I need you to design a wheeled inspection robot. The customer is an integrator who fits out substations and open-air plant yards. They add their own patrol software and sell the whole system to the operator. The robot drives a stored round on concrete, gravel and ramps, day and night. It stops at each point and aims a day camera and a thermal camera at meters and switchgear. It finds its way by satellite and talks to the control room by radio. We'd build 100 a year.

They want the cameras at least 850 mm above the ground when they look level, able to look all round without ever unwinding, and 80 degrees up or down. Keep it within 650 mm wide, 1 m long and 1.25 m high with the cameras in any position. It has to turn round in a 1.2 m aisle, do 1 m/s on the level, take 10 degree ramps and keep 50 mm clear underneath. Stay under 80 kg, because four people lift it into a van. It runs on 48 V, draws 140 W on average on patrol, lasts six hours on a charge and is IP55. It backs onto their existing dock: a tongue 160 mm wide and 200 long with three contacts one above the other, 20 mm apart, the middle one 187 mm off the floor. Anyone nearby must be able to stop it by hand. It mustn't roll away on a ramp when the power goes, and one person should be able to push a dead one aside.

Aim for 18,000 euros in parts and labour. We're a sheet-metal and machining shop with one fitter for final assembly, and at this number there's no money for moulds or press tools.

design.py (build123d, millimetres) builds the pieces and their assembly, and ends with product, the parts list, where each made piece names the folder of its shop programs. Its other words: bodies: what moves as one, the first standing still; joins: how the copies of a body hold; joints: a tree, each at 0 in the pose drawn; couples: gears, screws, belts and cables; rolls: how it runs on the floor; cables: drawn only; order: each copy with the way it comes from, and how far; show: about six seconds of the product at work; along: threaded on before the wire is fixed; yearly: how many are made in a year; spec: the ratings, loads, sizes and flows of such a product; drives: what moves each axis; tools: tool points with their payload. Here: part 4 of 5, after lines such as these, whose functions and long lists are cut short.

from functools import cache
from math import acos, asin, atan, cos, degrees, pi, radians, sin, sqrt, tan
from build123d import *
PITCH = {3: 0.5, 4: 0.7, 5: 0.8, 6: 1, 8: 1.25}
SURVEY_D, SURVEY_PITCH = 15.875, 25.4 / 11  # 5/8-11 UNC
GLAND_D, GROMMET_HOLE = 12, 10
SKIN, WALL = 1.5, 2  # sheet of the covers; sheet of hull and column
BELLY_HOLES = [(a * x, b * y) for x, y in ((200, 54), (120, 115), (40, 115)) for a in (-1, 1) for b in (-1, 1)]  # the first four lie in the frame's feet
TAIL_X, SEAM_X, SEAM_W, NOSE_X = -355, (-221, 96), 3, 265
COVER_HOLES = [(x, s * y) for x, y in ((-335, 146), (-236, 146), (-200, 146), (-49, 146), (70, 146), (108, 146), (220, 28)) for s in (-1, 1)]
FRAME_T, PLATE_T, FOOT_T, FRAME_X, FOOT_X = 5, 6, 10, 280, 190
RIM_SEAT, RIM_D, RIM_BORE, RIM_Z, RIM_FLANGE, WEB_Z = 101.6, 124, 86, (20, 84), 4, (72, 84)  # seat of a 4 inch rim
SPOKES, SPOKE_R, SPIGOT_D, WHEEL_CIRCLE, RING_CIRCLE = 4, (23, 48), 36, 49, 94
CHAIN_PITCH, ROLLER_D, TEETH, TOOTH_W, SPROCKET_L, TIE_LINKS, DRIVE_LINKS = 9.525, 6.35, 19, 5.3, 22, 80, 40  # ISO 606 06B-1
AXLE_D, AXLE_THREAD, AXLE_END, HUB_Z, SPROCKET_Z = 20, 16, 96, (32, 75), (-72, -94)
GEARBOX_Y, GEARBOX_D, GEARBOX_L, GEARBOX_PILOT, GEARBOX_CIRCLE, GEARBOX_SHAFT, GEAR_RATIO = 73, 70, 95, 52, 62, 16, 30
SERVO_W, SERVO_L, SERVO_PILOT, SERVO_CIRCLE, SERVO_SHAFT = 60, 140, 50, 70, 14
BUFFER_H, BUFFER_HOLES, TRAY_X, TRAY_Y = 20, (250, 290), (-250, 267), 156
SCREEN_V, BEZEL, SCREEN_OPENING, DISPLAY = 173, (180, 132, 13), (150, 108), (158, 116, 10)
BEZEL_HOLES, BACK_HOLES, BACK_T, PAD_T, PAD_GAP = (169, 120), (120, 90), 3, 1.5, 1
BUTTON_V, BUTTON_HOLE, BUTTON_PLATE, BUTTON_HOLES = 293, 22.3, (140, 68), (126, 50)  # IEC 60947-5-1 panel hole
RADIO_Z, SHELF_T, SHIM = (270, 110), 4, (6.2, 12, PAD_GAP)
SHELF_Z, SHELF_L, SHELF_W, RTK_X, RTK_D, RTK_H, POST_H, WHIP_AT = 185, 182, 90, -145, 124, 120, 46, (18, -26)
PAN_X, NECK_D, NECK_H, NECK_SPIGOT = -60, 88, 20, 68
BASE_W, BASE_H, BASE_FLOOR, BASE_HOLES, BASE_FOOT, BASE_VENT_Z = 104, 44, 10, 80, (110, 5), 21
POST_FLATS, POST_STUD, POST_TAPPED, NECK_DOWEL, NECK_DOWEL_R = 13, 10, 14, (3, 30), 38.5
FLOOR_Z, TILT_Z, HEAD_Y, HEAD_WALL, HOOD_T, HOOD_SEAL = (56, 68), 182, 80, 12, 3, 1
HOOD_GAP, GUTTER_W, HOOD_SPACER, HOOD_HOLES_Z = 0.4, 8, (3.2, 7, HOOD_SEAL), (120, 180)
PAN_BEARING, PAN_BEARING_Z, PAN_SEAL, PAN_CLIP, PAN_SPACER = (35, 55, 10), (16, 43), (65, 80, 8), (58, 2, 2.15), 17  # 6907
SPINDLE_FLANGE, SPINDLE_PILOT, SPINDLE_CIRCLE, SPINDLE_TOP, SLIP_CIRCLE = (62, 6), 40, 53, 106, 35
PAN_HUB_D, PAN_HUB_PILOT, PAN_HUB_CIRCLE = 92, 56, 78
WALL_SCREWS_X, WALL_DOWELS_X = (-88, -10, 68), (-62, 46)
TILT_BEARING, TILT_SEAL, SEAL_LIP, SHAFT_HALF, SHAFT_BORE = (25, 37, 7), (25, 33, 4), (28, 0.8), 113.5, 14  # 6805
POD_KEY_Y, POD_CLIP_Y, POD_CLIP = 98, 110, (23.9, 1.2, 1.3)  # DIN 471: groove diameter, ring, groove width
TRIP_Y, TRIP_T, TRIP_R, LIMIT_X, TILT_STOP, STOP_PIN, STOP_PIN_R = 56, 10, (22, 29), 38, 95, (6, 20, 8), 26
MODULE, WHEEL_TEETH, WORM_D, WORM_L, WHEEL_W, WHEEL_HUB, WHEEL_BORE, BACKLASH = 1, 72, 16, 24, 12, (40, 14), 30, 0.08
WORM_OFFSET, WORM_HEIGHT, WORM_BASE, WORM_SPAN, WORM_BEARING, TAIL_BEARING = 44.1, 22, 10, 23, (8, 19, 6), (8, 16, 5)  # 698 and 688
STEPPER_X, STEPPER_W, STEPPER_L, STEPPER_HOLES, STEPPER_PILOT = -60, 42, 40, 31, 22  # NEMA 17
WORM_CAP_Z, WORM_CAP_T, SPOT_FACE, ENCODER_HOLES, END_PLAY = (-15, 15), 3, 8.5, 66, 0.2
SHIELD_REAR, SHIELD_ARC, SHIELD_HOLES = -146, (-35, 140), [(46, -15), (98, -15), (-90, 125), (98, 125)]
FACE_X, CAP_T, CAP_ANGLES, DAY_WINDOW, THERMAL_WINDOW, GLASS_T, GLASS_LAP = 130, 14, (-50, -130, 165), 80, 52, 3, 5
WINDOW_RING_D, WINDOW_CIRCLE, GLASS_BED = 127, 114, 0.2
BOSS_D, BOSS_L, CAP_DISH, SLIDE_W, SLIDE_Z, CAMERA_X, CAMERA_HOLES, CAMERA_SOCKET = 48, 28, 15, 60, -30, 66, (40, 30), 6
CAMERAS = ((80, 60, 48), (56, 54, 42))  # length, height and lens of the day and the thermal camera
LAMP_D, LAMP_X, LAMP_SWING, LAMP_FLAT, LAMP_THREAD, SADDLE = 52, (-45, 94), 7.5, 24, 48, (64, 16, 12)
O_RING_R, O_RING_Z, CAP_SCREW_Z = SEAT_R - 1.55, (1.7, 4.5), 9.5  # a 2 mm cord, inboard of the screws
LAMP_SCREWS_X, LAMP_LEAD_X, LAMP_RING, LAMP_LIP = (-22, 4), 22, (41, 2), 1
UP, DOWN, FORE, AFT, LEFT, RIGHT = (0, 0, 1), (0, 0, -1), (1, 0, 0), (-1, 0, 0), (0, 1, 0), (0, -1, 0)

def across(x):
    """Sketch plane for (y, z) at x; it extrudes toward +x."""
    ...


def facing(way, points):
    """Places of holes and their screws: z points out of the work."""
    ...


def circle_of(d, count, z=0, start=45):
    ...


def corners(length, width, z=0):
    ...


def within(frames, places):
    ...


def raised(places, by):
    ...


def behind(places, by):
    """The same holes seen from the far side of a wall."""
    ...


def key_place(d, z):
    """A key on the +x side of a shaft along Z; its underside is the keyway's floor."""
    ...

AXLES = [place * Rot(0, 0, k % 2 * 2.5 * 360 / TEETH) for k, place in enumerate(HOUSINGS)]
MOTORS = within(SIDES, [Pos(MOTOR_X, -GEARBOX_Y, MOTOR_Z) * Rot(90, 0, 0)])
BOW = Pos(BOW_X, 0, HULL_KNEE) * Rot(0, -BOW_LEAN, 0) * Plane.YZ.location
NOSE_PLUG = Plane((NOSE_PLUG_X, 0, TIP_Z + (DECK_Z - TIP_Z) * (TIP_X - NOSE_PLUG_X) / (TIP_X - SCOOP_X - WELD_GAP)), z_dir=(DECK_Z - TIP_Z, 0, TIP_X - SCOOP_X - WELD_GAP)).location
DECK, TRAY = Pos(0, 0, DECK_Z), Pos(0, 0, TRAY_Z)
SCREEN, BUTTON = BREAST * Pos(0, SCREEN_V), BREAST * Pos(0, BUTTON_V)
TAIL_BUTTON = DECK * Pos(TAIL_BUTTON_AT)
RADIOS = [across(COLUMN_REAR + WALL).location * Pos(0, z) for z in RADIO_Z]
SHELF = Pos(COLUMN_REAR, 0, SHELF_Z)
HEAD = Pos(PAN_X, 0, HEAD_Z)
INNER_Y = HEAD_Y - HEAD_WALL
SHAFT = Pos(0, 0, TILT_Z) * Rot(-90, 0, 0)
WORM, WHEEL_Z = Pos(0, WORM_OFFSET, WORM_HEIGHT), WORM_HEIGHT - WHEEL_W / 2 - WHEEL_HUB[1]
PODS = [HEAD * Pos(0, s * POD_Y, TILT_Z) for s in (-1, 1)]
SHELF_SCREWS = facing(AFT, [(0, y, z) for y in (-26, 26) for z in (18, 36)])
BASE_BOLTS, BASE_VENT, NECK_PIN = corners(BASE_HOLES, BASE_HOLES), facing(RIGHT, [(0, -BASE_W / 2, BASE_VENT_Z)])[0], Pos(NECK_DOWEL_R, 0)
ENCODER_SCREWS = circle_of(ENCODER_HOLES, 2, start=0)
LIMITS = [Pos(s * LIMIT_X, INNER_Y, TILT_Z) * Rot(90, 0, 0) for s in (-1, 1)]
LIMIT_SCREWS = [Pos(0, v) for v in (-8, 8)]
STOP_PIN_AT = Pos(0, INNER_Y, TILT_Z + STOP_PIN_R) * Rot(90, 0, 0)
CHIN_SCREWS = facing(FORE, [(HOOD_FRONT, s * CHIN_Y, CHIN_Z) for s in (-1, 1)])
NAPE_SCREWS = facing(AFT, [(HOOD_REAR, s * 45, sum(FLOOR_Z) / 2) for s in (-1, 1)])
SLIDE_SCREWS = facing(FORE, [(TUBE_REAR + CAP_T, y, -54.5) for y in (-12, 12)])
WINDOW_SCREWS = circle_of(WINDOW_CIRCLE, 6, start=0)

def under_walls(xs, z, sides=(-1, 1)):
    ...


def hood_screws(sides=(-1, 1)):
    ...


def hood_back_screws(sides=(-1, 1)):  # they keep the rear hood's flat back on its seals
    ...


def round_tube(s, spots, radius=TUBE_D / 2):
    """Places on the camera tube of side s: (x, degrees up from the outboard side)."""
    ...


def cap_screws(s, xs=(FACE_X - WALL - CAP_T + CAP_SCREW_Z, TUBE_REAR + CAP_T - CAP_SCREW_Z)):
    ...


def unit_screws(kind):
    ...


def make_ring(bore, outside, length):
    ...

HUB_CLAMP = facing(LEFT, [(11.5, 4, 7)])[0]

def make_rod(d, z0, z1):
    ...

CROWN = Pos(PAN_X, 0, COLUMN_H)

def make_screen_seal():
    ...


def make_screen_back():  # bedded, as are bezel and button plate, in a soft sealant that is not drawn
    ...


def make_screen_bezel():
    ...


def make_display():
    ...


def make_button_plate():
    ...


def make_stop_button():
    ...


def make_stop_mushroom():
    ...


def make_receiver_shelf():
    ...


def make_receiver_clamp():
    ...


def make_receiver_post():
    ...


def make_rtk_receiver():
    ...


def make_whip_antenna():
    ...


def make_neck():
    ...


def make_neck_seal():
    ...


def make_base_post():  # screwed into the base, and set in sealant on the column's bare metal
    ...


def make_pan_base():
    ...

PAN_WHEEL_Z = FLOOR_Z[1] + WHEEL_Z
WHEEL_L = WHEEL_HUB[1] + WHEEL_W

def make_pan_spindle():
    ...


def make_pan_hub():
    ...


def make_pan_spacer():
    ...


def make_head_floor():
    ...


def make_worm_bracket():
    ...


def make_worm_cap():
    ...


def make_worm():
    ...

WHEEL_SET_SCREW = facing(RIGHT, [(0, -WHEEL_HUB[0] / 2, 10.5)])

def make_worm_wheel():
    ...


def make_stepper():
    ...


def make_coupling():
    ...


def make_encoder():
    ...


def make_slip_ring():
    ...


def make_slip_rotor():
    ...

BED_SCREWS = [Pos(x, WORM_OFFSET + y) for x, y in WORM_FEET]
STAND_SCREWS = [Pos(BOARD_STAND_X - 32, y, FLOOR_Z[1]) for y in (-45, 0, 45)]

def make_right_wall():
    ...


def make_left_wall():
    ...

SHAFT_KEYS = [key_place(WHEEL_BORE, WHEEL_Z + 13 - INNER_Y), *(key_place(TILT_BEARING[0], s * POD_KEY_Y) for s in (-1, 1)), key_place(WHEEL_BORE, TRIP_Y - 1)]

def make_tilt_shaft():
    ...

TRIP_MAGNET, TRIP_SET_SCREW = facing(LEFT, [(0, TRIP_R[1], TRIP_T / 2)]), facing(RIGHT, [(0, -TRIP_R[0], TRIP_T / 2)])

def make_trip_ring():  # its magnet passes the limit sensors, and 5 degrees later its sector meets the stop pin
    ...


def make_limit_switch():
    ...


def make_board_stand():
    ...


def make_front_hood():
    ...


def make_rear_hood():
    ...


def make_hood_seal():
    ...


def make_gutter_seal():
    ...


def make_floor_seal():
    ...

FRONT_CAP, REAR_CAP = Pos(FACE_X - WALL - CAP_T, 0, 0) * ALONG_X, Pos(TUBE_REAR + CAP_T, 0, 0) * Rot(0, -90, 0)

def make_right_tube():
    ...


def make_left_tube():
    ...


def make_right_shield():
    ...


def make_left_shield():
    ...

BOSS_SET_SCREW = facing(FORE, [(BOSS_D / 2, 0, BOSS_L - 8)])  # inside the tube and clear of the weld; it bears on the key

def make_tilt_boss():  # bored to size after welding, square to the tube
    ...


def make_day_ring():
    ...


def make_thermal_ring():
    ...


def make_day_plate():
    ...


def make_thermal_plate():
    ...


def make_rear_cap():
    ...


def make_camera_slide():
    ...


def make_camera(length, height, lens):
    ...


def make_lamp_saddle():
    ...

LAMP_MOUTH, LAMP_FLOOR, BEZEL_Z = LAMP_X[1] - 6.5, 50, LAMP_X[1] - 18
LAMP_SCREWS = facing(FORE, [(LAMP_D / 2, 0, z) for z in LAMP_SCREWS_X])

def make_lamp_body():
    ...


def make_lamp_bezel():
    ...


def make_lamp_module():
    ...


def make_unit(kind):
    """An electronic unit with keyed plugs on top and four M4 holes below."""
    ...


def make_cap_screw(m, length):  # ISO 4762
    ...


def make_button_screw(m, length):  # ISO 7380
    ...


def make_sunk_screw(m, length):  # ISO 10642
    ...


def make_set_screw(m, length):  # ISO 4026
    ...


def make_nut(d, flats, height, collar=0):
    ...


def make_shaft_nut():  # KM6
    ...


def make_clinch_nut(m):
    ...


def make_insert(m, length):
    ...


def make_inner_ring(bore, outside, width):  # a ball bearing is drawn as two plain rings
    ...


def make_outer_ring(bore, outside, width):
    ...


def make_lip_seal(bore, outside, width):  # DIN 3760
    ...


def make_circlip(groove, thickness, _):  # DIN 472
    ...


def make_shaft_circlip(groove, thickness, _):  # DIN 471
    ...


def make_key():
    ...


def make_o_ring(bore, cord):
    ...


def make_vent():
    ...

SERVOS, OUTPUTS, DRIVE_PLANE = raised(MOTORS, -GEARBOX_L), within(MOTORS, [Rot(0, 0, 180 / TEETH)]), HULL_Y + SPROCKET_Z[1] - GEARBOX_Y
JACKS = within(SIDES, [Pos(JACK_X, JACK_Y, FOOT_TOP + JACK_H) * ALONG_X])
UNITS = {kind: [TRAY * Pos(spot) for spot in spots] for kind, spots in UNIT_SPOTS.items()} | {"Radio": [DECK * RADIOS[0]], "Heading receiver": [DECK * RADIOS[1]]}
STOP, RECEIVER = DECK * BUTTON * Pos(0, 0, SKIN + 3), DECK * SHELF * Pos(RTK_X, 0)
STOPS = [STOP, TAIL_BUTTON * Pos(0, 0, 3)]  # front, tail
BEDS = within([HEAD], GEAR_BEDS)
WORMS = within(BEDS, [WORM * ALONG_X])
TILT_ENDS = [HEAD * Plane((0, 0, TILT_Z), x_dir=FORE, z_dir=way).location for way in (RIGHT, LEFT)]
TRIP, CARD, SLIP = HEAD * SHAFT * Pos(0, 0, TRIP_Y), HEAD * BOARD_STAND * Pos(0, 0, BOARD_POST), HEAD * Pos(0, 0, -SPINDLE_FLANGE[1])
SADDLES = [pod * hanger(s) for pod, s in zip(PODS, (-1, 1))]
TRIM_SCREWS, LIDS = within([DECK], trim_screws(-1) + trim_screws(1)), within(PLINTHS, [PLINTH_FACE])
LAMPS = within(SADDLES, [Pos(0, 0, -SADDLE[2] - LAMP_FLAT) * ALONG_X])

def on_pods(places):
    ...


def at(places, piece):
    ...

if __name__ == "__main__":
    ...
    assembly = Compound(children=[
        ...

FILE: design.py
        DECK * SCREEN * make_screen_back(),  # Screen back-1
        DECK * SCREEN * Pos(0, 0, BACK_T) * make_display(),  # Display-1
        DECK * SCREEN * Pos(0, 0, BACK_T + DISPLAY[2]) * make_screen_seal(),  # Screen seal-1
        DECK * SCREEN * Pos(0, 0, BACK_T) * make_screen_bezel(),  # Screen bezel-1
        *at(within([DECK * SCREEN], behind(corners(*BEZEL_HOLES, BACK_T), 0)), make_insert(3, 4)),  # Bezel insert
        *at(within([DECK * SCREEN], behind(corners(*BEZEL_HOLES), 0)), make_button_screw(3, 8)),  # Bezel screw
        *at(within([DECK * SCREEN], behind(corners(*BACK_HOLES), WALL)), make_clinch_nut(4)),  # Screen nut
        *at(within([DECK * SCREEN], corners(*BACK_HOLES, BACK_T)), make_sunk_screw(4, 10)),  # Screen screw
        DECK * BUTTON * make_button_plate(),  # Button plate-1
        *at(within([DECK * BUTTON], behind(corners(*BUTTON_HOLES), WALL)), make_clinch_nut(3)),  # Plate nut
        *at(within([DECK * BUTTON], corners(*BUTTON_HOLES, SKIN)), make_button_screw(3, 6)),  # Plate screw
        *at(raised(STOPS, -3), make_ring(22.1, 46, 3)),  # Stop collar
        *at(STOPS, make_stop_button()),  # Stop button
        *at(STOPS, make_stop_mushroom()),  # Stop mushroom
        *at(behind([DECK * BUTTON], WALL) + behind([TAIL_BUTTON], SKIN), make_nut(22, 28, 6)),  # Stop nut
        *at(UNITS["Radio"], make_unit("Radio")),  # Radio
        *at(UNITS["Heading receiver"], make_unit("Heading receiver")),  # Heading receiver
        *at(raised(within(within([DECK], RADIOS), unit_screws("Radio")), WALL), make_button_screw(4, 8)),  # Radio screw
        DECK * SHELF * make_receiver_shelf(),  # Receiver shelf-1
        *at(behind(within([DECK * SHELF], SHELF_SCREWS), WALL), make_clinch_nut(4)),  # Shelf nut
        *at(raised(within([DECK * SHELF], SHELF_SCREWS), SHELF_T), make_button_screw(4, 10)),  # Shelf screw
        RECEIVER * make_receiver_clamp(),  # Receiver clamp-1
        RECEIVER * make_receiver_post(),  # Receiver post-1
        *at(behind([RECEIVER], SHELF_T), make_button_screw(8, 12)),  # Receiver bolt
        RECEIVER * Pos(0, 0, POST_H) * make_rtk_receiver(),  # RTK receiver-1
        RECEIVER * Pos(*WHIP_AT, POST_H) * make_whip_antenna(),  # Whip antenna-1

        DECK * CROWN * make_neck(),  # Neck-1
        *at(within([DECK * CROWN], [Pos(0, 0, PAD_GAP - PAD_T), Pos(0, 0, NECK_H - PAD_GAP)]), make_neck_seal()),  # Neck seal
        DECK * CROWN * NECK_PIN * Pos(0, 0, (NECK_H - NECK_DOWEL[1]) / 2) * make_rod(NECK_DOWEL[0], 0, NECK_DOWEL[1]),  # Neck dowel-1
        *at(within([HEAD], BASE_BOLTS), make_base_post()),  # Base post
        HEAD * make_pan_base(),  # Pan base-1
        HEAD * BASE_VENT * make_vent(),  # Breather vent-2
        *at(behind(within([DECK * CROWN], BASE_BOLTS), WALL + PLATE_T), make_cap_screw(6, 20)),  # Base bolt
        HEAD * make_pan_spindle(),  # Pan spindle-1
        *at(within([SLIP], behind(circle_of(SPINDLE_CIRCLE, 4), 0)), make_cap_screw(4, 16)),  # Spindle screw
        SLIP * make_slip_ring(),  # Slip ring-1
        SLIP * make_slip_rotor(),  # Slip ring rotor-1
        *at(within([SLIP], behind(circle_of(SLIP_CIRCLE, 3, start=0), 2.5)), make_button_screw(3, 8)),  # Slip ring screw
        HEAD * Pos(0, 0, BASE_H - PAN_SEAL[2] - 1) * make_lip_seal(*PAN_SEAL),  # Pan seal-1
        HEAD * make_pan_hub(),  # Pan hub-1
        *at([HEAD * Pos(0, 0, z) for z in PAN_BEARING_Z], make_outer_ring(*PAN_BEARING)),  # Pan bearing outer
        *at([HEAD * Pos(0, 0, z) for z in PAN_BEARING_Z], make_inner_ring(*PAN_BEARING)),  # Pan bearing inner
        *at([HEAD * Pos(0, 0, z + PAN_BEARING[2]) for z in PAN_BEARING_Z], make_pan_spacer()),  # Pan spacer
        HEAD * Pos(0, 0, PAN_BEARING_Z[0]) * make_circlip(*PAN_CLIP),  # Pan circlip-1
        HEAD * Pos(0, 0, PAN_WHEEL_Z + WHEEL_L) * make_shaft_nut(),  # Spindle nut-1
        HEAD * make_head_floor(),  # Head floor-1

        *at(within([HEAD], circle_of(PAN_HUB_CIRCLE, 4, FLOOR_Z[1] - 5.5)), make_cap_screw(5, 16)),  # Pan hub screw
        *at([HEAD * key_place(WHEEL_BORE, PAN_WHEEL_Z + 11), *within([HEAD * SHAFT], SHAFT_KEYS)], make_key()),  # Head key

        *at(raised(BEDS, WHEEL_Z), make_worm_wheel()),  # Worm wheel
        *at(within(raised(BEDS, WHEEL_Z), WHEEL_SET_SCREW), make_set_screw(4, 5)),  # Wheel set screw
        *at(BEDS, make_encoder()),  # Encoder
        *at(raised(BEDS, WHEEL_Z), make_ring(WHEEL_HUB[0] + 0.05, 48.5, 6)),  # Encoder ring
        *at(within(BEDS, raised(ENCODER_SCREWS, 2)), make_button_screw(3, 8)),  # Encoder screw
        *at(within(BEDS, [WORM]), make_worm_bracket()),  # Worm bracket
        *at(within(BEDS, raised(BED_SCREWS, WORM_BASE)), make_button_screw(4, 16)),  # Bed screw
        *at(within(WORMS, [Rot(0, 0, -90)]), make_worm()),  # Worm
        *at(raised(WORMS, WORM_SPAN), make_outer_ring(*WORM_BEARING)),  # Worm bearing outer
        *at(raised(WORMS, WORM_SPAN), make_inner_ring(*WORM_BEARING)),  # Worm bearing inner
        *at(raised(WORMS, -WORM_SPAN - TAIL_BEARING[2]), make_outer_ring(*TAIL_BEARING)),  # Tail bearing outer
        *at(raised(WORMS, -WORM_SPAN - TAIL_BEARING[2]), make_inner_ring(*TAIL_BEARING)),  # Tail bearing inner
        *at(within(BEDS, [WORM * across(WORM_SPAN + WORM_BEARING[2]).location]), make_worm_cap()),  # Bearing cap
        *at(within(WORMS, [Pos(-z, 0, WORM_SPAN + WORM_BEARING[2] + WORM_CAP_T) for z in WORM_CAP_Z]), make_button_screw(3, 10)),  # Bearing cap screw
        *at(raised(WORMS, STEPPER_X + 7), make_coupling()),  # Coupling
        *at(raised(WORMS, STEPPER_X), make_stepper()),  # Stepper motor
        *at(raised(WORMS, STEPPER_X), make_rod(5, -30, 18)),  # Stepper shaft
        *at(within(WORMS, corners(STEPPER_HOLES, STEPPER_HOLES, STEPPER_X + 5)), make_button_screw(3, 8)),  # Stepper screw

        HEAD * make_right_wall(),  # Right wall-1
        HEAD * make_left_wall(),  # Left wall-1
        *at(within([HEAD], under_walls(WALL_DOWELS_X, FLOOR_Z[1] + 8)), make_rod(4, 0, 16)),  # Wall dowel
        *at(within([HEAD], under_walls(WALL_SCREWS_X, FLOOR_Z[0])), make_button_screw(5, 20)),  # Wall screw
        HEAD * SHAFT * make_tilt_shaft(),  # Tilt shaft-1
        *at(raised(TILT_ENDS, INNER_Y), make_outer_ring(*TILT_BEARING)),  # Tilt bearing outer
        *at(raised(TILT_ENDS, INNER_Y), make_inner_ring(*TILT_BEARING)),  # Tilt bearing inner
        *at(raised(TILT_ENDS, HEAD_Y - SEAL_LIP[1] - TILT_SEAL[2]), make_lip_seal(*TILT_SEAL)),  # Tilt seal
        TRIP * make_trip_ring(),  # Trip ring-1
        *at(within([TRIP], raised(TRIP_MAGNET, -3.5)), make_rod(6, 0, 3)),  # Trip magnet
        *at(within([TRIP], raised(TRIP_SET_SCREW, -2)), make_set_screw(4, 5)),  # Trip set screw
        HEAD * STOP_PIN_AT * Pos(0, 0, -STOP_PIN[2]) * make_rod(STOP_PIN[0], 0, STOP_PIN[1]),  # Stop pin-1
        *at(within([HEAD], LIMITS), make_limit_switch()),  # Limit sensor
        *at(within(within([HEAD], LIMITS), raised(LIMIT_SCREWS, 10)), make_button_screw(3, 16)),  # Limit screw
        HEAD * make_board_stand(),  # Board stand-1
        *at(within([HEAD], raised(STAND_SCREWS, WALL)), make_button_screw(3, 8)),  # Stand screw with thread lock
        *at(within([HEAD], behind(CHIN_SCREWS, HOOD_T + WALL)), make_clinch_nut(3)),  # Stand nut
        *at([HEAD * Pos(0, s * (HEAD_Y - HEAD_WALL / 2)) for s in (-1, 1)], make_hood_seal()),  # Hood seal
        HEAD * make_gutter_seal(),  # Gutter seal-1
        HEAD * make_floor_seal(),  # Floor seal-1
        *at(within([HEAD], raised(hood_screws() + hood_back_screws(), -HOOD_T - HOOD_SEAL)), make_ring(*HOOD_SPACER)),  # Hood spacer
        HEAD * make_front_hood(),  # Front hood-1
        HEAD * make_rear_hood(),  # Rear hood-1
        *at(within([HEAD], hood_screws()), make_button_screw(3, 10)),  # Hood top screw
        *at(within([HEAD], CHIN_SCREWS + NAPE_SCREWS + hood_back_screws()), make_button_screw(3, 8)),  # Hood screw

        PODS[0] * make_right_tube(),  # Right camera tube-1
        PODS[1] * make_left_tube(),  # Left camera tube-1
        PODS[0] * make_right_shield(),  # Right sun shield-1
        PODS[1] * make_left_shield(),  # Left sun shield-1
        *at(raised(on_pods(lambda s: round_tube(s, SHIELD_HOLES)), SKIN), make_button_screw(3, 5)),  # Shield screw with thread lock
        *at(raised(TILT_ENDS, POD_CLIP_Y - BOSS_L), make_tilt_boss()),  # Tilt boss
        *at(behind(TILT_ENDS, BOSS_L - POD_CLIP_Y), make_ring(24, 38, 1)),  # Boss seal
        *at(within(raised(TILT_ENDS, POD_CLIP_Y - BOSS_L), raised(BOSS_SET_SCREW, -1)), make_set_screw(5, 8)),  # Boss set screw
        *at(raised(TILT_ENDS, POD_CLIP_Y), make_shaft_circlip(*POD_CLIP)),  # Boss circlip
        PODS[0] * FRONT_CAP * make_day_plate(),  # Day front plate-1
        PODS[1] * FRONT_CAP * make_thermal_plate(),  # Thermal front plate-1
        PODS[0] * FRONT_CAP * Pos(0, 0, CAP_T - GLASS_BED) * make_rod(DAY_WINDOW + 2 * GLASS_LAP, -GLASS_T, 0),  # Day window-1
        PODS[1] * FRONT_CAP * Pos(0, 0, CAP_T - GLASS_BED) * make_rod(THERMAL_WINDOW + 2 * GLASS_LAP, -GLASS_T, 0),  # Thermal window-1
        PODS[0] * FRONT_CAP * Pos(0, 0, CAP_T) * make_day_ring(),  # Day window ring-1
        PODS[1] * FRONT_CAP * Pos(0, 0, CAP_T) * make_thermal_ring(),  # Thermal window ring-1
        *at(within(within(PODS, [FRONT_CAP]), raised(WINDOW_SCREWS, CAP_T + WALL)), make_button_screw(3, 8)),  # Window screw
        *at(within(PODS, [REAR_CAP]), make_rear_cap()),  # Rear cap
        *at(raised(within(PODS, [FRONT_CAP, REAR_CAP]), sum(O_RING_Z) / 2), make_o_ring(124, 2)),  # Cap O-ring
        *at(on_pods(cap_screws), make_button_screw(3, 8)),  # Cap screw
        *at(PODS, make_camera_slide()),  # Camera slide
        *at(within(PODS, raised(SLIDE_SCREWS, WALL)), make_button_screw(3, 8)),  # Slide screw
        PODS[0] * Pos(CAMERA_X, 0) * make_camera(*CAMERAS[0]),  # Day camera-1
        PODS[1] * Pos(CAMERA_X, 0) * make_camera(*CAMERAS[1]),  # Thermal camera-1
        *at(within(PODS, behind(within([Pos(CAMERA_X, 0, SLIDE_Z)], corners(*CAMERA_HOLES)), WALL)), make_button_screw(3, 6)),  # Camera screw
        *at(SADDLES, make_lamp_saddle()),  # Lamp saddle
        *at(within(SADDLES, [Pos(LAMP_LEAD_X, 0, -SADDLE[2] - 10)]), make_ring(3, 6.2, SADDLE[2] + 15)),  # Lead bush
        *at(LAMPS, make_lamp_body()),  # Lamp body
        *at(within(LAMPS, raised(LAMP_SCREWS, -19)), make_cap_screw(4, 40)),  # Lamp screw
        *at(raised(LAMPS, LAMP_FLOOR), make_lamp_module()),  # Lamp module
        *at(raised(LAMPS, LAMP_MOUTH + 0.75), make_o_ring(*LAMP_RING)),  # Lamp O-ring
        *at(raised(LAMPS, LAMP_X[1] - 2), make_rod(46, -GLASS_T, 0)),  # Lamp glass
        *at(LAMPS, make_lamp_bezel()),  # Lamp bezel
    ])


# ================================================================ Bill of materials

YELLOW, GREY, WHITE, BLACK = "#f7c600 paint", "#5f7194 paint", "#f1f0ec paint", "black paint"
SHEET, BAR, MILD, STAINLESS = "aluminium 5052-H32", "aluminium 6061-T6", "mild steel S235", "stainless steel"
MADE = [
    (SHEET, YELLOW, "Hull pan, Hull side, Hull rim, Hatch box, Louvre plate, Rear cover, Middle cover, Front cover, Nose panel, Nose rib, Right cheek, Left cheek, Right trim, Left trim, Screen back, Mast bracket"),
    (SHEET, YELLOW, "Belly plate, Battery tray, Plinth lid"),
    (SHEET, GREY, "Column wrap, Column side, Column foot, Column top, Door collar, Right door, Left door, Receiver shelf"),
    (SHEET, WHITE, "Right sun shield, Left sun shield, Day window ring, Thermal window ring"),
    (SHEET, "aluminium", "Chain guard, Electronics tray, Axle cover, Bearing cap, Board stand, Camera slide, Battery strap, Backing plate"),
    (SHEET, "#8a8290 paint", "Button plate"),
    (BAR, BLACK, "Deck plate, Bridge tube, Bridge leg"),
    (MILD, "zinc steel", "Motor bracket, Axle spacer, Axle collar, Pan spacer"),
    ("steel C45", "zinc steel", "Axle, Wheel hub"),
    ("stainless steel 304", STAINLESS, "Handle"),
    ("stainless steel 303", STAINLESS, "Pan spindle, Tilt shaft"),
    ("case-hardening steel 16MnCr5", "steel", "Worm"),
    (BAR, "aluminium", "Bearing housing, Worm bracket, Trip ring"),
    (BAR, "black anodised", "Sensor holder, Neck, Pan hub, Tail fork"),
    (BAR, YELLOW, "Frame side, Frame foot, Jack stop, Mast clamp"),
    (BAR, WHITE, "Pan base, Head floor, Right wall, Left wall, Right camera tube, Left camera tube, Tilt boss, Day front plate, Thermal front plate, Rear cap, Lamp saddle, Lamp body, Lamp bezel"),
    ("PA12", YELLOW, "Plinth, Screen bezel"),
    ("PA12", WHITE, "Front hood, Rear hood"),
    ("acetal (POM)", "black plastic", "Charging block, Tail roller"),
    ("copper", "nickel", "Charging strip"),
    ("foam", "black rubber", "Door seal, Screen seal, Block seal, Column seal, Neck seal, Belly seal, Plinth seal, Lid seal"),
    ("rubber", "black rubber", "Axle gasket"),
    ("FR4", "green plastic", "Power board, Fuse board, Head board"),
]
STANDARD = {  # the spindle nut and every screw without a locknut get medium thread lock, which also seals the tapped holes in outer walls
    "ISO7380 M3x5": "Shield screw with thread lock", "ISO7380 M3x6": "Board screw, Plate screw, Camera screw",
    "ISO7380 M3x8": "Bezel screw, Slip ring screw, Encoder screw, Stepper screw, Stand screw with thread lock, Hood screw, Cap screw, Slide screw, Window screw",
    "ISO7380 M3x10": "Bearing cap screw, Hood top screw", "ISO7380 M3x16": "Limit screw", "ISO7380 M4x6": "Guard screw",
    "ISO7380 M4x8": "Hatch screw, Strap screw, Tray screw, Unit screw with thread lock, Cover screw, Plinth screw, Lid screw, Door screw, Trim screw, Radio screw",
    "ISO7380 M4x10": "Panel screw, Shelf screw", "ISO7380 M4x12": "Holder screw", "ISO7380 M4x14": "Belly screw", "ISO7380 M4x16": "Block screw with thread lock, Bed screw",
    "ISO7380 M5x12": "Gearbox screw", "ISO7380 M5x20": "Wheel bolt, Wall screw", "ISO7380 M6x16": "Handle screw, Bracket bolt", "ISO7380 M6x20": "Fork screw",
    "ISO7380 M8x12": "Receiver bolt", "ISO7380 M8x20": "End screw with thread lock", "ISO7380 M8x25": "Housing bolt", "ISO4017 M6x20": "Jack screw", "ISO4032 M6": "Jack nut",
    "ISO4762 M4x12": "Ring screw", "ISO4762 M4x16": "Spindle screw, Input clamp screw", "ISO4762 M4x35": "Clamp screw", "ISO4762 M4x40": "Lamp screw", "ISO4762 M5x16": "Servo screw, Pan hub screw",
    "ISO4762 M6x16": "Slot screw", "ISO4762 M6x20": "Column bolt, Base bolt", "ISO10642 M3x20": "Strip screw", "ISO10642 M4x10": "Screen screw",
    "ISO4026 M4x5": "Holder set screw, Wheel set screw, Trip set screw", "ISO4026 M5x8": "Boss set screw", "ISO4026 M6x12": "Sprocket set screw",
    "ISO10511 M3": "Strip nut, Trim nut", "ISO7040 M6": "Leg nut", "ISO7089 M6": "Slot washer, Leg washer", "ISO7089 M16": "Hub washer",
    "ISO2338 3x30": "Neck dowel", "ISO2338 4x16": "Wall dowel", "ISO2338 6x20": "Stop pin", "ISO2338 6x40": "Roller pin",
    "CLINCH M3": "Plate nut, Stand nut", "CLINCH M4": "Hatch nut, Hull nut, Belly nut, Strap nut, Guard nut, Shelf nut, Screen nut, Door nut", "CLINCH M6": "Bracket nut, Deck nut",
    "STANDOFF M3x10": "Board standoff", "STANDOFF M4x35": "Door standoff", "STUD M3x8": "Trim stud", "STUD M6x20": "Leg stud",
}
CATALOGUE = {"INSERT M3x4": "Bezel insert", "INSERT M4x6": "Plinth insert, Lid insert", "GLAND M12": "Cable gland", "MAGNET 6x3": "Trip magnet", "ORING 124x2": "Cap O-ring", "ORING 41x2": "Lamp O-ring",
             "BEARING 6204": "Axle bearing outer, Axle bearing inner", "BEARING 6805": "Tilt bearing outer, Tilt bearing inner",
             "BEARING 698": "Worm bearing outer, Worm bearing inner", "BEARING 688": "Tail bearing outer, Tail bearing inner"}


def spot(place, *point):
    """A point given in the place's own coordinates."""
    return (place * Pos(*point)).position


def threads(places, d, depth, pitch=None, male=False):
    return [{"male": male, "d": d, "pitch": pitch or PITCH[d], "from": list(place.position), "to": list(spot(place, 0, 0, -depth))} for place in places]


def bought(name, material, finish, grams, tapped=None, **more):
    return {"bought": name, "material": material, "finish": finish, "grams": grams} | ({"threads": tapped} if tapped else {}) | more


def boxed(kind, name, grams):
    return bought(name, "aluminium", "dark grey paint", grams, threads(unit_screws(kind), 4, 8))


SERVO = "servo motor 48 V 400 W, 1.27 N m, 3000 rpm, 60 flange, with 0.5 N m spring brake, hand release and 2500-line encoder"
GEARBOX = "planetary gearbox 30:1, size 70, 50 N m, 80 N m peak, for 2400 N of chain pull"
STEPPER = "stepper motor NEMA 17, 24 V drive, 1.5 A, 0.45 N m"
ENCODER = "hollow-shaft magnetic absolute encoder 40 x 58, 5 V, 14 bit SSI"
SLIP_RING = "capsule slip ring 22 mm, 4 x 5 A, 2 x Ethernet and RS-485"
STOP_SWITCH = "emergency stop button 22 mm, IP65, two NC contacts"
RANGER = "ultrasonic range sensor 32 mm, 12 V, IP67"
ADAPTER = "quick-release survey adapter 5/8-11"
BOUGHT = {
    "Tyre": bought("pneumatic tyre 3.00-4 with tube", "rubber NR", "#3c3a42 rubber", 1000),
    "Rim": bought("cast four-spoke split rim for a 3.00-4 tyre, outer half", "aluminium", "aluminium", 370, threads(behind(circle_of(RING_CIRCLE, 6, RIM_Z[0]), 0), 4, 10), inside=BLACK),
    "Rim ring": bought("flange ring of a split rim for a 3.00-4 tyre", "aluminium", "aluminium", 80),
    "Worm wheel": bought("throated worm wheel CuSn12, module 1, 72 teeth, for a 16 mm single-start worm, bore 30 with keyway", "phosphor bronze", "bronze", 420, threads(WHEEL_SET_SCREW, 4, 5)),
    "Servo motor": bought(SERVO, "aluminium", BLACK, 1690),
    "Servo shaft": bought(SERVO, "steel", "steel", 110),
    "Gearbox": bought(GEARBOX, "steel", "aluminium", 1240, threads(circle_of(GEARBOX_CIRCLE, 4) + behind(circle_of(SERVO_CIRCLE, 4), GEARBOX_L), 5, 12)),
    "Gearbox output": bought(GEARBOX, "steel", "steel", 140),
    "Gearbox input": bought(GEARBOX, "steel", "steel", 220, threads(raised([HUB_CLAMP], -4.75), 4, 12)),
    "Axle sprocket": bought("sprocket 06B-1, 19 teeth, hub 40 x 22, bore 20 with keyway", "steel", "blackened steel", 220),
    "Motor sprocket": bought("sprocket 06B-1, 19 teeth, hub 40 x 22, bore 16 with keyway", "steel", "blackened steel", 235, threads(facing(LEFT, [(0, 20, 15)]), 6, 12)),
    "Drive chain": bought(f"roller chain 06B-1, pitch {CHAIN_PITCH} mm, {DRIVE_LINKS} links", "steel", "steel", 155),
    "Tie chain": bought(f"roller chain 06B-1, pitch {CHAIN_PITCH} mm, {TIE_LINKS} links", "steel", "steel", 310),
    "Axle seal": bought("lip seal DIN 3760 25 x 40 x 7", "rubber NBR", "black rubber", 10),
    "Pan seal": bought("lip seal DIN 3760 65 x 80 x 8", "rubber NBR", "black rubber", 25),
    "Tilt seal": bought("lip seal 25 x 33 x 4", "rubber NBR", "black rubber", 3),
    "Axle circlip": bought("circlip DIN 472 47 x 1.75", "spring steel", "blackened steel", 7, flexible=True),
    "Pan circlip": bought("circlip DIN 472 55 x 2", "spring steel", "blackened steel", 9, flexible=True),
    "Boss circlip": bought("circlip DIN 471 25 x 1.2", "spring steel", "blackened steel", 2, flexible=True),
    "Axle key": bought("parallel key DIN 6885 A 6 x 6 x 20", "steel", "steel", 5),
    "Head key": bought("parallel key DIN 6885 A 6 x 6 x 20", "steel", "steel", 5),
    "End washer": bought("washer DIN 440 M8", "steel", "zinc steel", 13),
    "Hub nut": bought("nylon-insert locknut DIN 985 M16 x 1.5", STAINLESS, STAINLESS, 32, threads([Pos(0, 0, 16)], AXLE_THREAD, 16, 1.5)),
    "Spindle nut": bought("shaft locknut KM6, M30 x 1.5", "steel", "steel", 43, threads([Pos(0, 0, 7)], WHEEL_BORE, 7, 1.5)),
    "Gland nut": bought("gland locknut M12 x 1.5", "PA6", "grey plastic", 1, threads([Pos(0, 0, 4)], GLAND_D, 4, 1.5)),
    "Antenna nut": bought("jam nut 5/8-11 UNC", STAINLESS, STAINLESS, 20, threads([Pos(0, 0, 8)], SURVEY_D, 8, SURVEY_PITCH)),
    "Pan bearing outer": bought("ball bearing 6907-2RS, 35 x 55 x 10", "steel", "steel", 48),
    "Pan bearing inner": bought("ball bearing 6907-2RS, 35 x 55 x 10", "steel", "steel", 27),
    "Breather vent": bought("membrane breather vent M12 x 1.5", "PA6", "black plastic", 3, threads([Pos()], GLAND_D, 8, 1.5, True)),
    "Grommet": bought("grommet for a 10 mm hole", "rubber EPDM", "black rubber", 1),
    "Loom grommet": bought("grommet for an 80 mm hole", "rubber EPDM", "black rubber", 9),
    "Plinth grommet": bought("split sealing grommet for a 24 mm hole and a 3 mm cable", "rubber EPDM", "black rubber", 3),
    "Cable clip": bought("push-mount cable clip for a 5 mm cable and a 4.8 mm hole", "PA6", "black plastic", 0.3, flexible=True),
    "Nose plug": bought("blanking grommet for a 10 mm hole", "rubber EPDM", "light grey rubber", 1),
    "Drain valve": bought("duckbill drain grommet for a 10 mm hole", "rubber EPDM", "black rubber", 1),
    "Antenna seal": bought("rubber washer 16 x 30 x 1", "rubber EPDM", "black rubber", 0.6),
    **dict.fromkeys(("Sealing washer", "Plinth washer", "Holder washer", "Belly washer"), bought("self-retaining sealing washer M4", "PA6", "grey plastic", 0.04)),
    "Column shim": bought("shim ring DIN 988 6 x 12 x 1", STAINLESS, STAINLESS, 0.6),
    "Belly spacer": bought("spacer washer 4.3 x 8 x 1", STAINLESS, STAINLESS, 0.3),
    "Base post": bought("hexagon pillar M6 x 20, male and female", STAINLESS, STAINLESS, 22, threads([Pos(0, 0, POST_STUD)], 6, POST_STUD, male=True) + threads(behind([Pos()], NECK_H), 6, POST_TAPPED)),
    "Hood spacer": bought("spacer washer 3.2 x 7 x 1", STAINLESS, STAINLESS, 0.2),
    "Housing washer": bought("bonded sealing washer M8, 16 x 1.5", STAINLESS, STAINLESS, 1.5),
    "Housing V-ring": bought("V-ring V-60A", "rubber NBR", "black rubber", 5),
    "Boss seal": bought("self-adhesive rubber washer 24 x 38 x 1", "rubber EPDM", "black rubber", 0.8),
    "Seam seal": bought("self-adhesive EPDM sponge T profile 6 x 2.5, cut to length", "foam", "black rubber", 2),
    "Rim gasket": bought("self-adhesive EPDM sponge angle profile 10 x 8 x 4, cut to length", "foam", "black rubber", 14),
    "Strap pad": bought("self-adhesive EPDM sponge strip 24 x 4, cut to length", "foam", "black rubber", 2),
    "Lead bush": bought("silicone sleeve 3 x 6.2, cut to length", "silicone", "black rubber", 0.7),
    "Hood seal": bought("self-adhesive EPDM sponge tape 12 x 1.5, cut to length", "foam", "light grey rubber", 2),
    "Floor seal": bought("self-adhesive EPDM sponge tape 10 x 1.5, cut to length", "foam", "light grey rubber", 0.5),
    "Gutter seal": bought("self-adhesive EPDM sponge tape 8 x 1.5, cut to length", "foam", "light grey rubber", 0.3),
    "Rubber mount": bought("rubber mount 15 x 20, M4 male and female", "rubber NR", "black rubber", 9, threads([Pos()], 4, 8, male=True) + threads([Pos(0, 0, BUFFER_H)], 4, 8)),
    "Battery": bought("lithium battery pack 48 V 20 Ah, 960 Wh, with BMS protection, CAN, thermistor and 40 A fuse", "ABS", "#2456a8 plastic", 9000),
    "Isolator": bought("two-pole rotary battery isolator switch 48 V 63 A, IP65", "PA6", "red plastic", 150),
    "Loudspeaker": bought("waterproof loudspeaker 8 ohm 5 W", "ABS", "black plastic", 120),
    "Computer": boxed("Computer", "fanless industrial computer 24 V 30 W", 1200),
    "Servo drive": boxed("Servo drive", "servo drive 48 V, 15 A rated, 35 A peak, CAN, with brake output, safe torque off and DC link plug", 350),
    "Converter 24 V": boxed("Converter", "DC-DC converter 48 V to 24 V 8 A", 300),
    "Converter 12 V": boxed("Converter", "DC-DC converter 48 V to 12 V 8 A", 300),
    "Contactor": boxed("Contactor", "DC contactor 48 V 80 A with mirror contact, coil 24 V", 250),
    "Precharge unit": boxed("Precharge unit", "precharge relay 48 V, 47 ohm 25 W, control 24 V", 80),
    "Brake chopper": boxed("Brake chopper", "brake chopper for 48 V drives, with 10 ohm 100 W resistor", 300),
    "Safety relay": boxed("Safety relay", "two-channel safety relay 24 V, instant and 1 s delayed contacts of 6 A, monitored reset and feedback loop", 180),
    "Controller": boxed("Controller", "vehicle controller 12 V with CAN, IMU and sensor inputs", 250),
    "Network switch": boxed("Network switch", "Ethernet switch 12 V, five ports that pass on the supply", 180),
    "Radio": boxed("Radio", "radio modem 12 V with external antenna socket", 220),
    "Heading receiver": boxed("Heading receiver", "satellite heading receiver 12 V with two external antenna sockets", 200),
    "Satellite antenna": bought("GNSS disc antenna, 5/8-11 stud, TNC", "ASA", "white plastic", 180, threads([Pos()], SURVEY_D, 14, SURVEY_PITCH, True)),
    "Range sensor": bought(RANGER, "aluminium", "#2c3a58 paint", 90),
    "Sensor bezel": bought(RANGER, "PA6", "white plastic", 5),
    "Sensor transducer": bought(RANGER, "PA6", "#4aa89c plastic", 5),
    "Mast antenna": bought("glass-fibre rod antenna 18 x 730, N plug", "glass fibre", "#dcdde2 plastic", 220, threads([Pos()], SURVEY_D, 10, 25.4 / 24, True)),
    "Antenna booster": bought("in-line antenna booster, N socket, fed through its coaxial cable", "aluminium", WHITE, 160, threads([Pos()], SURVEY_D, 12, 25.4 / 24)),
    "Display": bought("7.5 inch outdoor display 12 V 6 W, IP65", "aluminium", "#d5cfdc plastic", 380),
    "Stop button": bought(STOP_SWITCH, "PA6", "black plastic", 40, threads([Pos()], 22, 16, 1.5, True)),
    "Stop mushroom": bought(STOP_SWITCH, "PA6", "#fbe400 plastic", 12),
    "Stop collar": bought("collar for a 22 mm button", "PA6", "#d8344a plastic", 4),
    **dict.fromkeys(("Stop nut", "Stern nut"), bought("ring nut M22 x 1.5", "PA6", "black plastic", 3, threads([Pos(0, 0, 6)], 22, 6, 1.5))),
    "Reset button": bought("flush push button 22 mm, IP65, one NO contact", "PA6", "blue plastic", 25, threads([Pos()], 22, 16, 1.5, True)),
    "Brake release": bought("twist-lock pull handle for two Bowden cables, 22 mm, IP65, with two NC contacts", "PA6", "black plastic", 60, threads([Pos()], 22, 16, 1.5, True)),
    "Receiver clamp": bought(ADAPTER, "aluminium", BLACK, 70, threads(behind([Pos()], 0), 8, 12)),
    "Receiver post": bought(ADAPTER, STAINLESS, STAINLESS, 80, threads([Pos(0, 0, POST_H + 14)], SURVEY_D, 14, SURVEY_PITCH, True)),
    "RTK receiver": bought("RTK satellite receiver 12 V with UHF modem, IP67", "PC", "white plastic", 750,
                           threads(behind([Pos()], 0), SURVEY_D, 18, SURVEY_PITCH) + threads(behind([Pos(WHIP_AT)], 0), 8, 8, 0.75)),
    "Whip antenna": bought("UHF whip antenna", "PA6", "black plastic", 25, threads([Pos(0, 0, 6)], 8, 6, 0.75, True)),
    "Slip ring": bought(SLIP_RING, "PA6", "black plastic", 35),
    "Slip ring rotor": bought(SLIP_RING, "PA6", "black plastic", 10),
    "Encoder": bought(ENCODER, "aluminium", BLACK, 25),
    "Encoder ring": bought(ENCODER, "steel", "steel", 25),
    "Stepper motor": bought(STEPPER, "steel", BLACK, 272, threads(corners(STEPPER_HOLES, STEPPER_HOLES), 3, 6)),
    "Stepper shaft": bought(STEPPER, "steel", "steel", 8),
    "Coupling": bought("flexible clamp coupling 16 x 20, bores 5 and 8", "aluminium", "aluminium", 9),
    "Limit sensor": bought("Hall limit sensor 5 V, open collector", "PA6", "black plastic", 6),
    "Day window": bought("tinted glass window 90 x 3", "glass", "#1b1b24 glass", 48),
    "Thermal window": bought("germanium window 62 x 3", "glass", "#34303f glass", 48),
    "Day camera": bought("network zoom camera 1080p, 25x, 12 V 5 W", "aluminium", BLACK, 320, threads(behind(corners(*CAMERA_HOLES, SLIDE_Z), 0), 3, 6)),
    "Thermal camera": bought("network thermal camera 640 x 480, 12 V 3 W", "aluminium", BLACK, 220, threads(behind(corners(*CAMERA_HOLES, SLIDE_Z), 0), 3, 6)),
    "Lamp module": bought("LED spot module 24 V 5 W with reflector", "aluminium", "chrome", 35),
    "Lamp glass": bought("glass window 46 x 3", "glass", "clear", 12),
}
PIECES = {name: {"folder": name.lower().replace(" ", "_"), "material": material, "finish": finish} for material, finish, names in MADE for name in names.split(", ")}
PIECES |= {name: {"bought": part, "finish": STAINLESS} for part, names in STANDARD.items() for name in names.split(", ")}
PIECES |= {name: {"bought": part} for part, names in CATALOGUE.items() for name in names.split(", ")} | BOUGHT
PIECES["Lamp body"]["threads"] = threads([Pos(0, 0, LAMP_MOUTH)], LAMP_THREAD, 9, 1, True)
PIECES["Lamp bezel"]["threads"] = threads([Pos(0, 0, BEZEL_Z + 10)], LAMP_THREAD, 10, 1)


# ================================================================ Bodies and joins

def of(names, k=0, each=1):
    """The copies of these pieces in the k-th of several like sub-assemblies, which has so many of each."""
    return [f"{name}-{k * each + i + 1}" for name in names.split(", ") for i in range(each)]


def every(names, count):
    return of(names, 0, count)


def joined(how, host, guests):
    return [[guest, *([host] if isinstance(host, str) else host), how] for guest in guests]


WHEELS, HANDS, HEAD_AXES = ["right front wheel", "right rear wheel", "left rear wheel", "left front wheel"], ["Right", "Left"], ["pan", "tilt"]
BODIES = {"chassis": ["Hull pan-1"]}
JOINS = [
    *joined("weld", "Hull pan-1", every("Hull side", 2) + of("Hull rim, Hatch box")),  # TIG, ground flush
    *joined("weld", "Hull rim-1", every("Hull side", 2)),
    *joined("weld", "Hull pan-1", every("Frame foot", 2)),  # stitches
    *joined("weld", "Belly plate-1", of("Battery tray")),  # stitches
    *joined("weld", "Deck plate-1", every("Bridge tube", 2)),
    *joined("weld", "Front cover-1", of("Nose panel, Right cheek, Left cheek") + every("Nose rib", 2)),
    *joined("weld", "Nose panel-1", every("Nose rib", 2)),
    *joined("weld", "Column wrap-1", every("Column side", 2) + of("Column foot, Column top")),
    *joined("press", "Hull pan-1", every("Hull nut", 12) + every("Bracket nut", 2) + every("Belly nut", 8)),  # nuts, studs and standoffs in sheet are self-clinching
    *joined("press", "Deck plate-1", every("Deck nut", 4)),
    *joined("press", "Hatch box-1", every("Hatch nut", 4)),
    *joined("press", "Battery tray-1", every("Strap nut", 4)),
    *joined("press", "Electronics tray-1", every("Board standoff", 12)),
    *joined("press", "Board stand-1", of("Board standoff", 3, 4) + every("Stand nut", 2)),
    *joined("press", "Column wrap-1", every("Plate nut, Shelf nut, Screen nut", 4)),
    *joined("press", "Screen bezel-1", every("Bezel insert", 4)),  # knurled and set with heat
    *joined("press", "Pan base-1", of("Pan seal")),
    *joined("press", "Pan hub-1", every("Pan bearing outer", 2)),
    *joined("snap", "Chain guard-2", every("Cable clip", 2)),
    *joined("press", "Neck-1", of("Neck dowel")),
    *joined("press", "Left wall-1", of("Stop pin")),
    *joined("press", "Tilt shaft-1", every("Tilt bearing inner", 2)),
    *joined("press", "Head floor-1", every("Wall dowel", 4)),
    *joined("glue", "Hull rim-1", of("Rim gasket")),  # seals and pads are self-adhesive, and drawn at their free size
    *joined("glue", "Middle cover-1", every("Seam seal", 2)),
    *joined("glue", "Front cover-1", of("Backing plate", 0, 2)),  # adhesive sealant
    *joined("glue", "Rear cover-1", of("Backing plate", 1, 2)),
    *joined("glue", "Hull pan-1", of("Block seal")),
    *joined("glue", "Belly plate-1", of("Belly seal") + every("Belly spacer", len(BELLY_HOLES))),
    *joined("glue", "Column foot-1", of("Column seal")),
    *joined("glue", "Neck-1", every("Neck seal", 2)),
    *joined("glue", "Head floor-1", of("Floor seal")),
    *joined("glue", "Rear hood-1", of("Gutter seal")),
    *joined("glue", "Display-1", of("Screen seal")),
    *joined("glue", "Trip ring-1", of("Trip magnet")),
    *joined("glue", "Day front plate-1", of("Day window")),  # bedded in silicone
    *joined("glue", "Thermal front plate-1", of("Thermal window")),
    *joined("clamp", "Mast antenna-1", of("Mast clamp")),
]
for k, wheel in enumerate(WHEELS):
    BODIES[wheel] = (of("Axle, Axle spacer, Axle collar, End washer, End screw with thread lock, Wheel hub, Hub washer, Hub nut, Rim, Rim ring, Tyre", k)
                     + of("Axle bearing inner, Axle sprocket", k, 2) + of("Axle key", k, 3) + of("Wheel bolt", k, 4) + of("Ring screw", k, 6))
    JOINS += joined("press", of("Bearing housing", k), of("Axle seal", k)) + joined("press", of("Axle", k), of("Axle bearing inner", k, 2))
    JOINS += joined("press", of("Bearing housing", k), of("Housing V-ring", k))  # stretched on by hand
for k, hand in enumerate(HANDS):
    BODIES[f"{hand.lower()} gearbox"] = of("Gearbox output, Motor sprocket, Sprocket set screw", k)
    BODIES[f"{hand.lower()} rotor"] = of("Servo shaft, Gearbox input, Input clamp screw", k)
    BODIES[f"{HEAD_AXES[k]} worm"] = of("Worm, Coupling, Stepper shaft, Worm bearing inner, Tail bearing inner", k)
    JOINS += [
        *joined("weld", of("Frame side", k), every("Frame foot", 2)),  # MIG fillets
        *joined("weld", of("Frame foot", k), of("Jack stop", k)),
        *joined("press", of("Tail fork", k), of("Roller pin", k)),
        *joined("weld", of("Frame side", k), of("Hull side", k)),  # stitches, with both pinned together through the handles' holes
        *joined("press", of("Frame side", k), of("Leg stud", k, 4)),
        *joined("weld", of("Bridge tube", k), of("Bridge leg", k, 2)),  # tacked with the legs bolted to the frame
        *joined("glue", of("Tilt boss", k), of("Boss seal", k)),
        *joined("weld", f"{hand} cheek-1", of("Nose rib", k)),
        *joined("weld", of("Column side", k), of("Column foot")),
        *joined("weld", f"{hand} camera tube-1", of("Tilt boss, Lamp saddle", k)),
        *joined("press", of("Chain guard", k), every("Guard nut", 4)[k::2]),
        *joined("press", of("Plinth", k), of("Plinth insert", k, 4) + of("Lid insert", k, 2)),  # knurled and set with heat
        *joined("glue", of("Plinth", k), of("Plinth seal, Lid seal", k)),
        *joined("press", of("Column side", k), of("Door standoff", k, 4)),
        *joined("press", f"{hand} trim-1", of("Trim stud", k, 4)),
        *joined("press", f"{hand} door-1", of("Door nut", k, 2)),
        *joined("press", f"{hand} wall-1", of("Tilt seal", k)),
        *joined("press", of("Worm bracket", k), of("Tail bearing outer", k)),
        *joined("press", of("Worm", k), of("Worm bearing inner", k)),
        *joined("glue", of("Worm wheel", k), of("Encoder ring", k)),  # retaining compound
        *joined("press", of("Lamp saddle", k), of("Lead bush", k)),
        *joined("clamp", of("Coupling", k), of("Worm, Stepper shaft", k)),  # its slits and clamp screws are not drawn
        *joined("clamp", of("Gearbox input", k), of("Servo shaft", k)),
        *joined("weld", of("Column side", k), of("Door collar", k, 2)),
        *joined("glue", f"{hand} door-1", of("Door seal", k)),
        *joined("glue", of("Battery strap", k), of("Strap pad", k)),
        *joined("glue", f"{hand} wall-1", of("Hood seal", k)),
        *joined("glue", of("Lamp body", k), of("Lamp module", k)),  # thermal adhesive
    ]
# The slip ring's rotor is taken round by its own leads and not fastened to the head
BODIES["head"] = (of("Head floor, Pan hub, Pan circlip, Slip ring rotor, Right wall, Left wall, Stop pin, Board stand, Head board, Front hood, Rear hood, Gutter seal, Floor seal")
                  + every("Pan bearing outer, Encoder, Worm bracket, Bearing cap, Stepper motor, Tilt bearing outer, Tilt seal, Limit sensor, Stand nut, Hood seal", 2)
                  + every("Worm bearing outer, Tail bearing outer", 2) + every("Stand screw with thread lock", 3)
                  + every("Pan hub screw, Encoder screw, Bearing cap screw, Wall dowel, Limit screw, Hood top screw", 4)
                  + every("Wall screw", 6) + every("Bed screw, Stepper screw, Hood spacer, Hood screw", 8) + of("Board standoff, Board screw", 3, 4))
BODIES["cameras"] = (of("Tilt shaft, Trip ring, Trip magnet, Trip set screw, Right camera tube, Left camera tube, Right sun shield, Left sun shield")
                     + of("Day front plate, Thermal front plate, Day window, Thermal window, Day window ring, Thermal window ring, Day camera, Thermal camera")
                     + of("Worm wheel, Wheel set screw, Encoder ring", 1) + every("Head key", 5)[1:]
                     + every("Tilt bearing inner, Tilt boss, Boss seal, Boss set screw, Boss circlip, Rear cap, Camera slide, Lamp saddle, Lead bush, Lamp body, Lamp module, Lamp O-ring, Lamp glass, Lamp bezel", 2)
                     + every("Cap O-ring, Slide screw, Lamp screw", 4) + every("Shield screw with thread lock, Camera screw", 8) + every("Cap screw, Window screw", 12))


# ================================================================ Order of assembly

def put(copies, way=None, travel=40, **more):
    step = {"put": [copies] if isinstance(copies, str) else copies}
    return step | ({"from": list(way), "travel": travel} if way else {}) | more


def aside(name, steps, way=None, travel=40, **more):
    """A group that is built on the bench, and then put in."""
    return [{"group": name, "steps": steps}, put("@" + name, way, travel, **more)]


def normal(place):
    return Plane(place).z_dir


def sideways(way):
    """The way out of a bent sheet whose sides are still open."""
    return [list(Vector(way) * 10), [0, -400, 0]]


def bearing(kind, k):
    return of(f"{kind} bearing outer, {kind} bearing inner", k)


def hull_steps():
    out = normal(BOW)
    return [
        put("Hull pan-1"), put(every("Hull nut", 4), path=sideways(-out)), put(every("Hull nut", 12)[4:] + every("Bracket nut", 2), path=sideways(FORE)), put(every("Belly nut", 8), UP),
        *aside("frame", [put("Frame side-1"), put(of("Leg stud", 0, 4), RIGHT), put(every("Frame foot", 2), LEFT), put(every("Jack stop", 2), UP),
                         *aside("left frame side", [put("Frame side-2"), put(of("Leg stud", 1, 4), LEFT)], LEFT)], UP, 260),
        put("Hull side-1", RIGHT), put("Hull side-2", LEFT), put("Hull rim-1", UP),
        *aside("hatch box", [put("Hatch box-1"), put(every("Hatch nut", 4), -out, 10)], out),
        put("Block seal-1", AFT),
        *aside("charging block", [put("Charging block-1"), put(every("Charging strip", 3), AFT), put(every("Strip screw", 6), AFT), put(every("Strip nut", 6), FORE)], AFT),
        put(every("Block screw with thread lock", 4), AFT), put(of("Cable gland, Breather vent"), AFT), put(every("Gland nut", 2), FORE, 15),
    ]


def axle_steps(k):
    out, keys, sprockets = normal(AXLES[k]), of("Axle key", k, 3), of("Axle sprocket", k, 2)
    pressed = [put(of("Axle", k)), *(put(copies, -out, 120) for copies in (bearing("Axle", 2 * k), of("Axle spacer", k), bearing("Axle", 2 * k + 1)))]  # on the bench, by the inner rings
    return [
        *aside(f"bearing unit {k + 1}", [put(of("Bearing housing", k)), *aside(f"axle {k + 1}", pressed, -out, 150), put(of("Axle circlip", k), -out, 60), put(of("Axle seal", k), out, 80)],
               path=[list(out * -120), [0, 0, 260]]),
        put(of("Axle gasket", k), out, 100), put(of("Axle cover", k), out, 100), put(of("Housing washer", k, 4), out), put(of("Housing bolt", k, 4), out), put(of("Housing V-ring", k), out, 100),
        put(of("Axle collar", k), -out, 55), put(keys, Plane(AXLES[k]).x_dir, 10),
        put(sprockets[0], -out, 50), put(sprockets[1], -out), put(of("End washer", k), -out), put(of("End screw with thread lock", k), -out),
        put(of("Wheel hub", k), out, 70), put(of("Hub washer", k), out), put(of("Hub nut", k), out),
        *aside(f"wheel {k + 1}", [put(of("Rim", k)), put(of("Tyre", k), -out, 90), put(of("Rim ring", k), -out), put(of("Ring screw", k, 6), -out)], out, 100),
        put(of("Wheel bolt", k, 4), out),
    ]


def gearmotor_steps(k):
    out, jack = normal(MOTORS[k]), normal(JACKS[k])
    return [
        *aside(f"gearmotor {k + 1}", [put(of("Gearbox, Gearbox output, Gearbox input", k)), put(of("Servo motor, Servo shaft", k), -out), put(of("Servo screw", k, 4), -out), put(of("Input clamp screw", k), UP),
                                      put(of("Motor bracket", k), out), put(of("Gearbox screw", k, 4), out), *aside(f"jack {k + 1}", [put(of("Jack screw", k)), put(of("Jack nut", k), -jack)], jack)], UP, 250),
        put(of("Slot washer", k, 4), UP, 8), put(of("Slot screw", k, 4), UP, 16),
        put(of("Motor sprocket", k), out, 25), put(of("Sprocket set screw", k), Plane(OUTPUTS[k]).y_dir),
        put(of("Tie chain", k), in_place="wound"), put(of("Drive chain", k), in_place="wound"),  # laid on open and closed with a connecting link
        put(of("Handle", k, 2), out), put(of("Handle screw", k, 4), -out),
    ]


def power_steps():
    return [
        put(of("Reset button, Brake release"), AFT), put(every("Stern nut", 2), path=[[35, 0, 0], [0, 0, 160]]),
        *(step for k, s in enumerate((1, -1)) for step in (
            *aside(f"guard {k + 1}", [put(of("Chain guard", k)), put(every("Guard nut", 4)[k::2] + every("Cable clip", 2 * k), DOWN, 10)], path=[[0, 0, 20], [0, 4.5 * s, 0], [0, 0, 30], [0, 13 * s, 0], [0, 0, 100]]),
            put(of("Guard screw", k, 3), (0, s, 0)))),
        put(every("Rubber mount", 4), UP),
        *aside("electronics", [put("Electronics tray-1"), put(every("Board standoff", 12), DOWN),
                               put(of("Computer, Converter 24 V, Converter 12 V, Contactor, Precharge unit, Brake chopper, Safety relay, Controller, Network switch, Power board") + every("Servo drive, Fuse board", 2), UP),
                               put(every("Unit screw with thread lock", 44), DOWN), put(every("Board screw", 12), UP)], UP, 100),
        put(every("Tray screw", 4), UP), put("Isolator-1", AFT, 50), put(of("Panel screw", 1, 4), AFT),
        *(put(copies, normal(BOW), 70) for copies in ("Loudspeaker-1", every("Panel screw", 4), "Louvre plate-1", every("Hatch screw", 4))),
    ]

def battery_steps():
    count = len(BELLY_HOLES)
    return [
        *aside("battery", [put("Belly plate-1"), *aside("battery tray", [put("Battery tray-1"), put(every("Strap nut", 4), DOWN, 10)], UP), put("Drain valve-1", DOWN), put("Belly seal-1", UP, 50),
                           put(every("Belly spacer", count), UP), put("Battery-1", UP, 50), put(every("Strap pad", 2), UP), put(every("Battery strap", 2), UP, 120), put(every("Strap screw", 4), UP)], DOWN, 170),
        put(every("Belly washer", count), DOWN), put(every("Belly screw", count), DOWN),
        *(step for k, way in enumerate((RIGHT, LEFT)) for step in (
            *aside(f"roller unit {k + 1}", [put(of("Tail fork", k)), put(of("Tail roller", k), AFT, 50), put(of("Roller pin", k), way, 50)], DOWN), put(of("Fork screw", k, 2), DOWN))),
    ]


def sensor_steps(end, way):
    return [put(of("Backing plate", end, 2), DOWN, 100), put(of("Sensor holder", end, 2), UP), put(of("Holder washer", end, 4), DOWN), put(of("Holder screw", end, 4), DOWN),
            *(put(of("Range sensor, Sensor bezel, Sensor transducer", 2 * end + k), way) for k in (0, 1)), put(of("Holder set screw", end, 2), UP)]


def cover_screws(middle):
    chosen = [k + 1 for k, (x, _) in enumerate(COVER_HOLES) if (SEAM_X[0] < x < SEAM_X[1]) == middle]
    return [put([f"{name}-{k}" for k in chosen], path=[[0, 0, 100], [0, 400, 0]]) for name in ("Sealing washer", "Cover screw")]


def deck_steps():
    return [
        *aside("deck frame", [put("Deck plate-1"), put(every("Bridge tube", 2), DOWN), put(every("Bridge leg", 4), DOWN), put(every("Deck nut", 4), DOWN, 100)], UP),
        *(put(of(name, k, 4), path=[[0, 45 * s, 0], [50, 0, 0], [0, 0, 120]]) for name in ("Leg washer", "Leg nut") for k, s in enumerate((1, -1))), put("Rim gasket-1", UP, 90),
        *aside("middle cover", [put("Middle cover-1"), put("Seam seal-1", AFT), put("Seam seal-2", FORE), put(of("Grommet", 1, 2) + of("Loom grommet"), UP)], UP, 100), *cover_screws(True),
    ]


def plinth_steps(k):
    lid = [put(copies, normal(LIDS[k])) for copies in (of("Lid insert", k, 2), of("Lid seal", k), of("Plinth lid", k), of("Lid screw", k, 2))]
    return aside(f"plinth {k + 1}", [put(of("Plinth", k)), put(of("Plinth insert", k, 4), DOWN), put(of("Antenna seal", k), UP), put(of("Satellite antenna", k), UP),
                                     put(of("Antenna nut", k), path=[[0, 0, -15], [30, 0, 0], [0, 0, -60]]), *lid, put(of("Plinth seal", k), DOWN)], UP)


def cover_steps():
    """The end covers go on once the loom is plugged in and tested."""
    return [
        *aside("rear cover", [put("Rear cover-1"), put("Stop collar-2", UP), put(of("Stop button, Stop mushroom", 1), UP, 50), put("Stop nut-2", DOWN, 50),
                              *sensor_steps(1, AFT)], path=[[-4, 0, 0], [0, 0, 100]]),
        *aside("front cover", [put("Front cover-1"), put("Nose panel-1", FORE), put(every("Nose rib", 2), FORE, 160), put("Right cheek-1", FORE), put("Left cheek-1", FORE),
                               put(every("Grommet, Plinth grommet", 2), UP), put("Nose plug-1", normal(NOSE_PLUG)), *sensor_steps(0, FORE), *plinth_steps(0), *plinth_steps(1),
                               put(every("Plinth washer", 8), DOWN), put(every("Plinth screw", 8), DOWN)], path=[[4, 0, 0], [0, 0, 100]]),
        *cover_screws(False),
    ]


def bed_steps(k):
    """The motor's bracket and the encoder go on before the wheel."""
    up = normal(BEDS[k])
    return [
        *aside(f"{HEAD_AXES[k]} motor", [put(of("Stepper motor, Stepper shaft", k)),
                                         *(put(copies, FORE, 65) for copies in (of("Coupling", k), of("Worm bracket", k), of("Stepper screw", k, 4), bearing("Tail", k)))], up, 50),
        put(of("Bed screw", k, 4), up), put(of("Encoder, Encoder ring", k), up, 50), put(of("Encoder screw", k, 2), up),
    ]


def worm_steps(k):
    """The worm is screwed in past its wheel, and the mesh is packed with synthetic worm gear grease."""
    return [*aside(f"{HEAD_AXES[k]} worm", [put(of("Worm", k)), put(bearing("Worm", k), FORE, 15)], FORE, 75, lead=pi * MODULE, at=list(WORMS[k].position)),
            put(of("Bearing cap", k), FORE, 15), put(of("Bearing cap screw", k, 2), FORE, 15)]
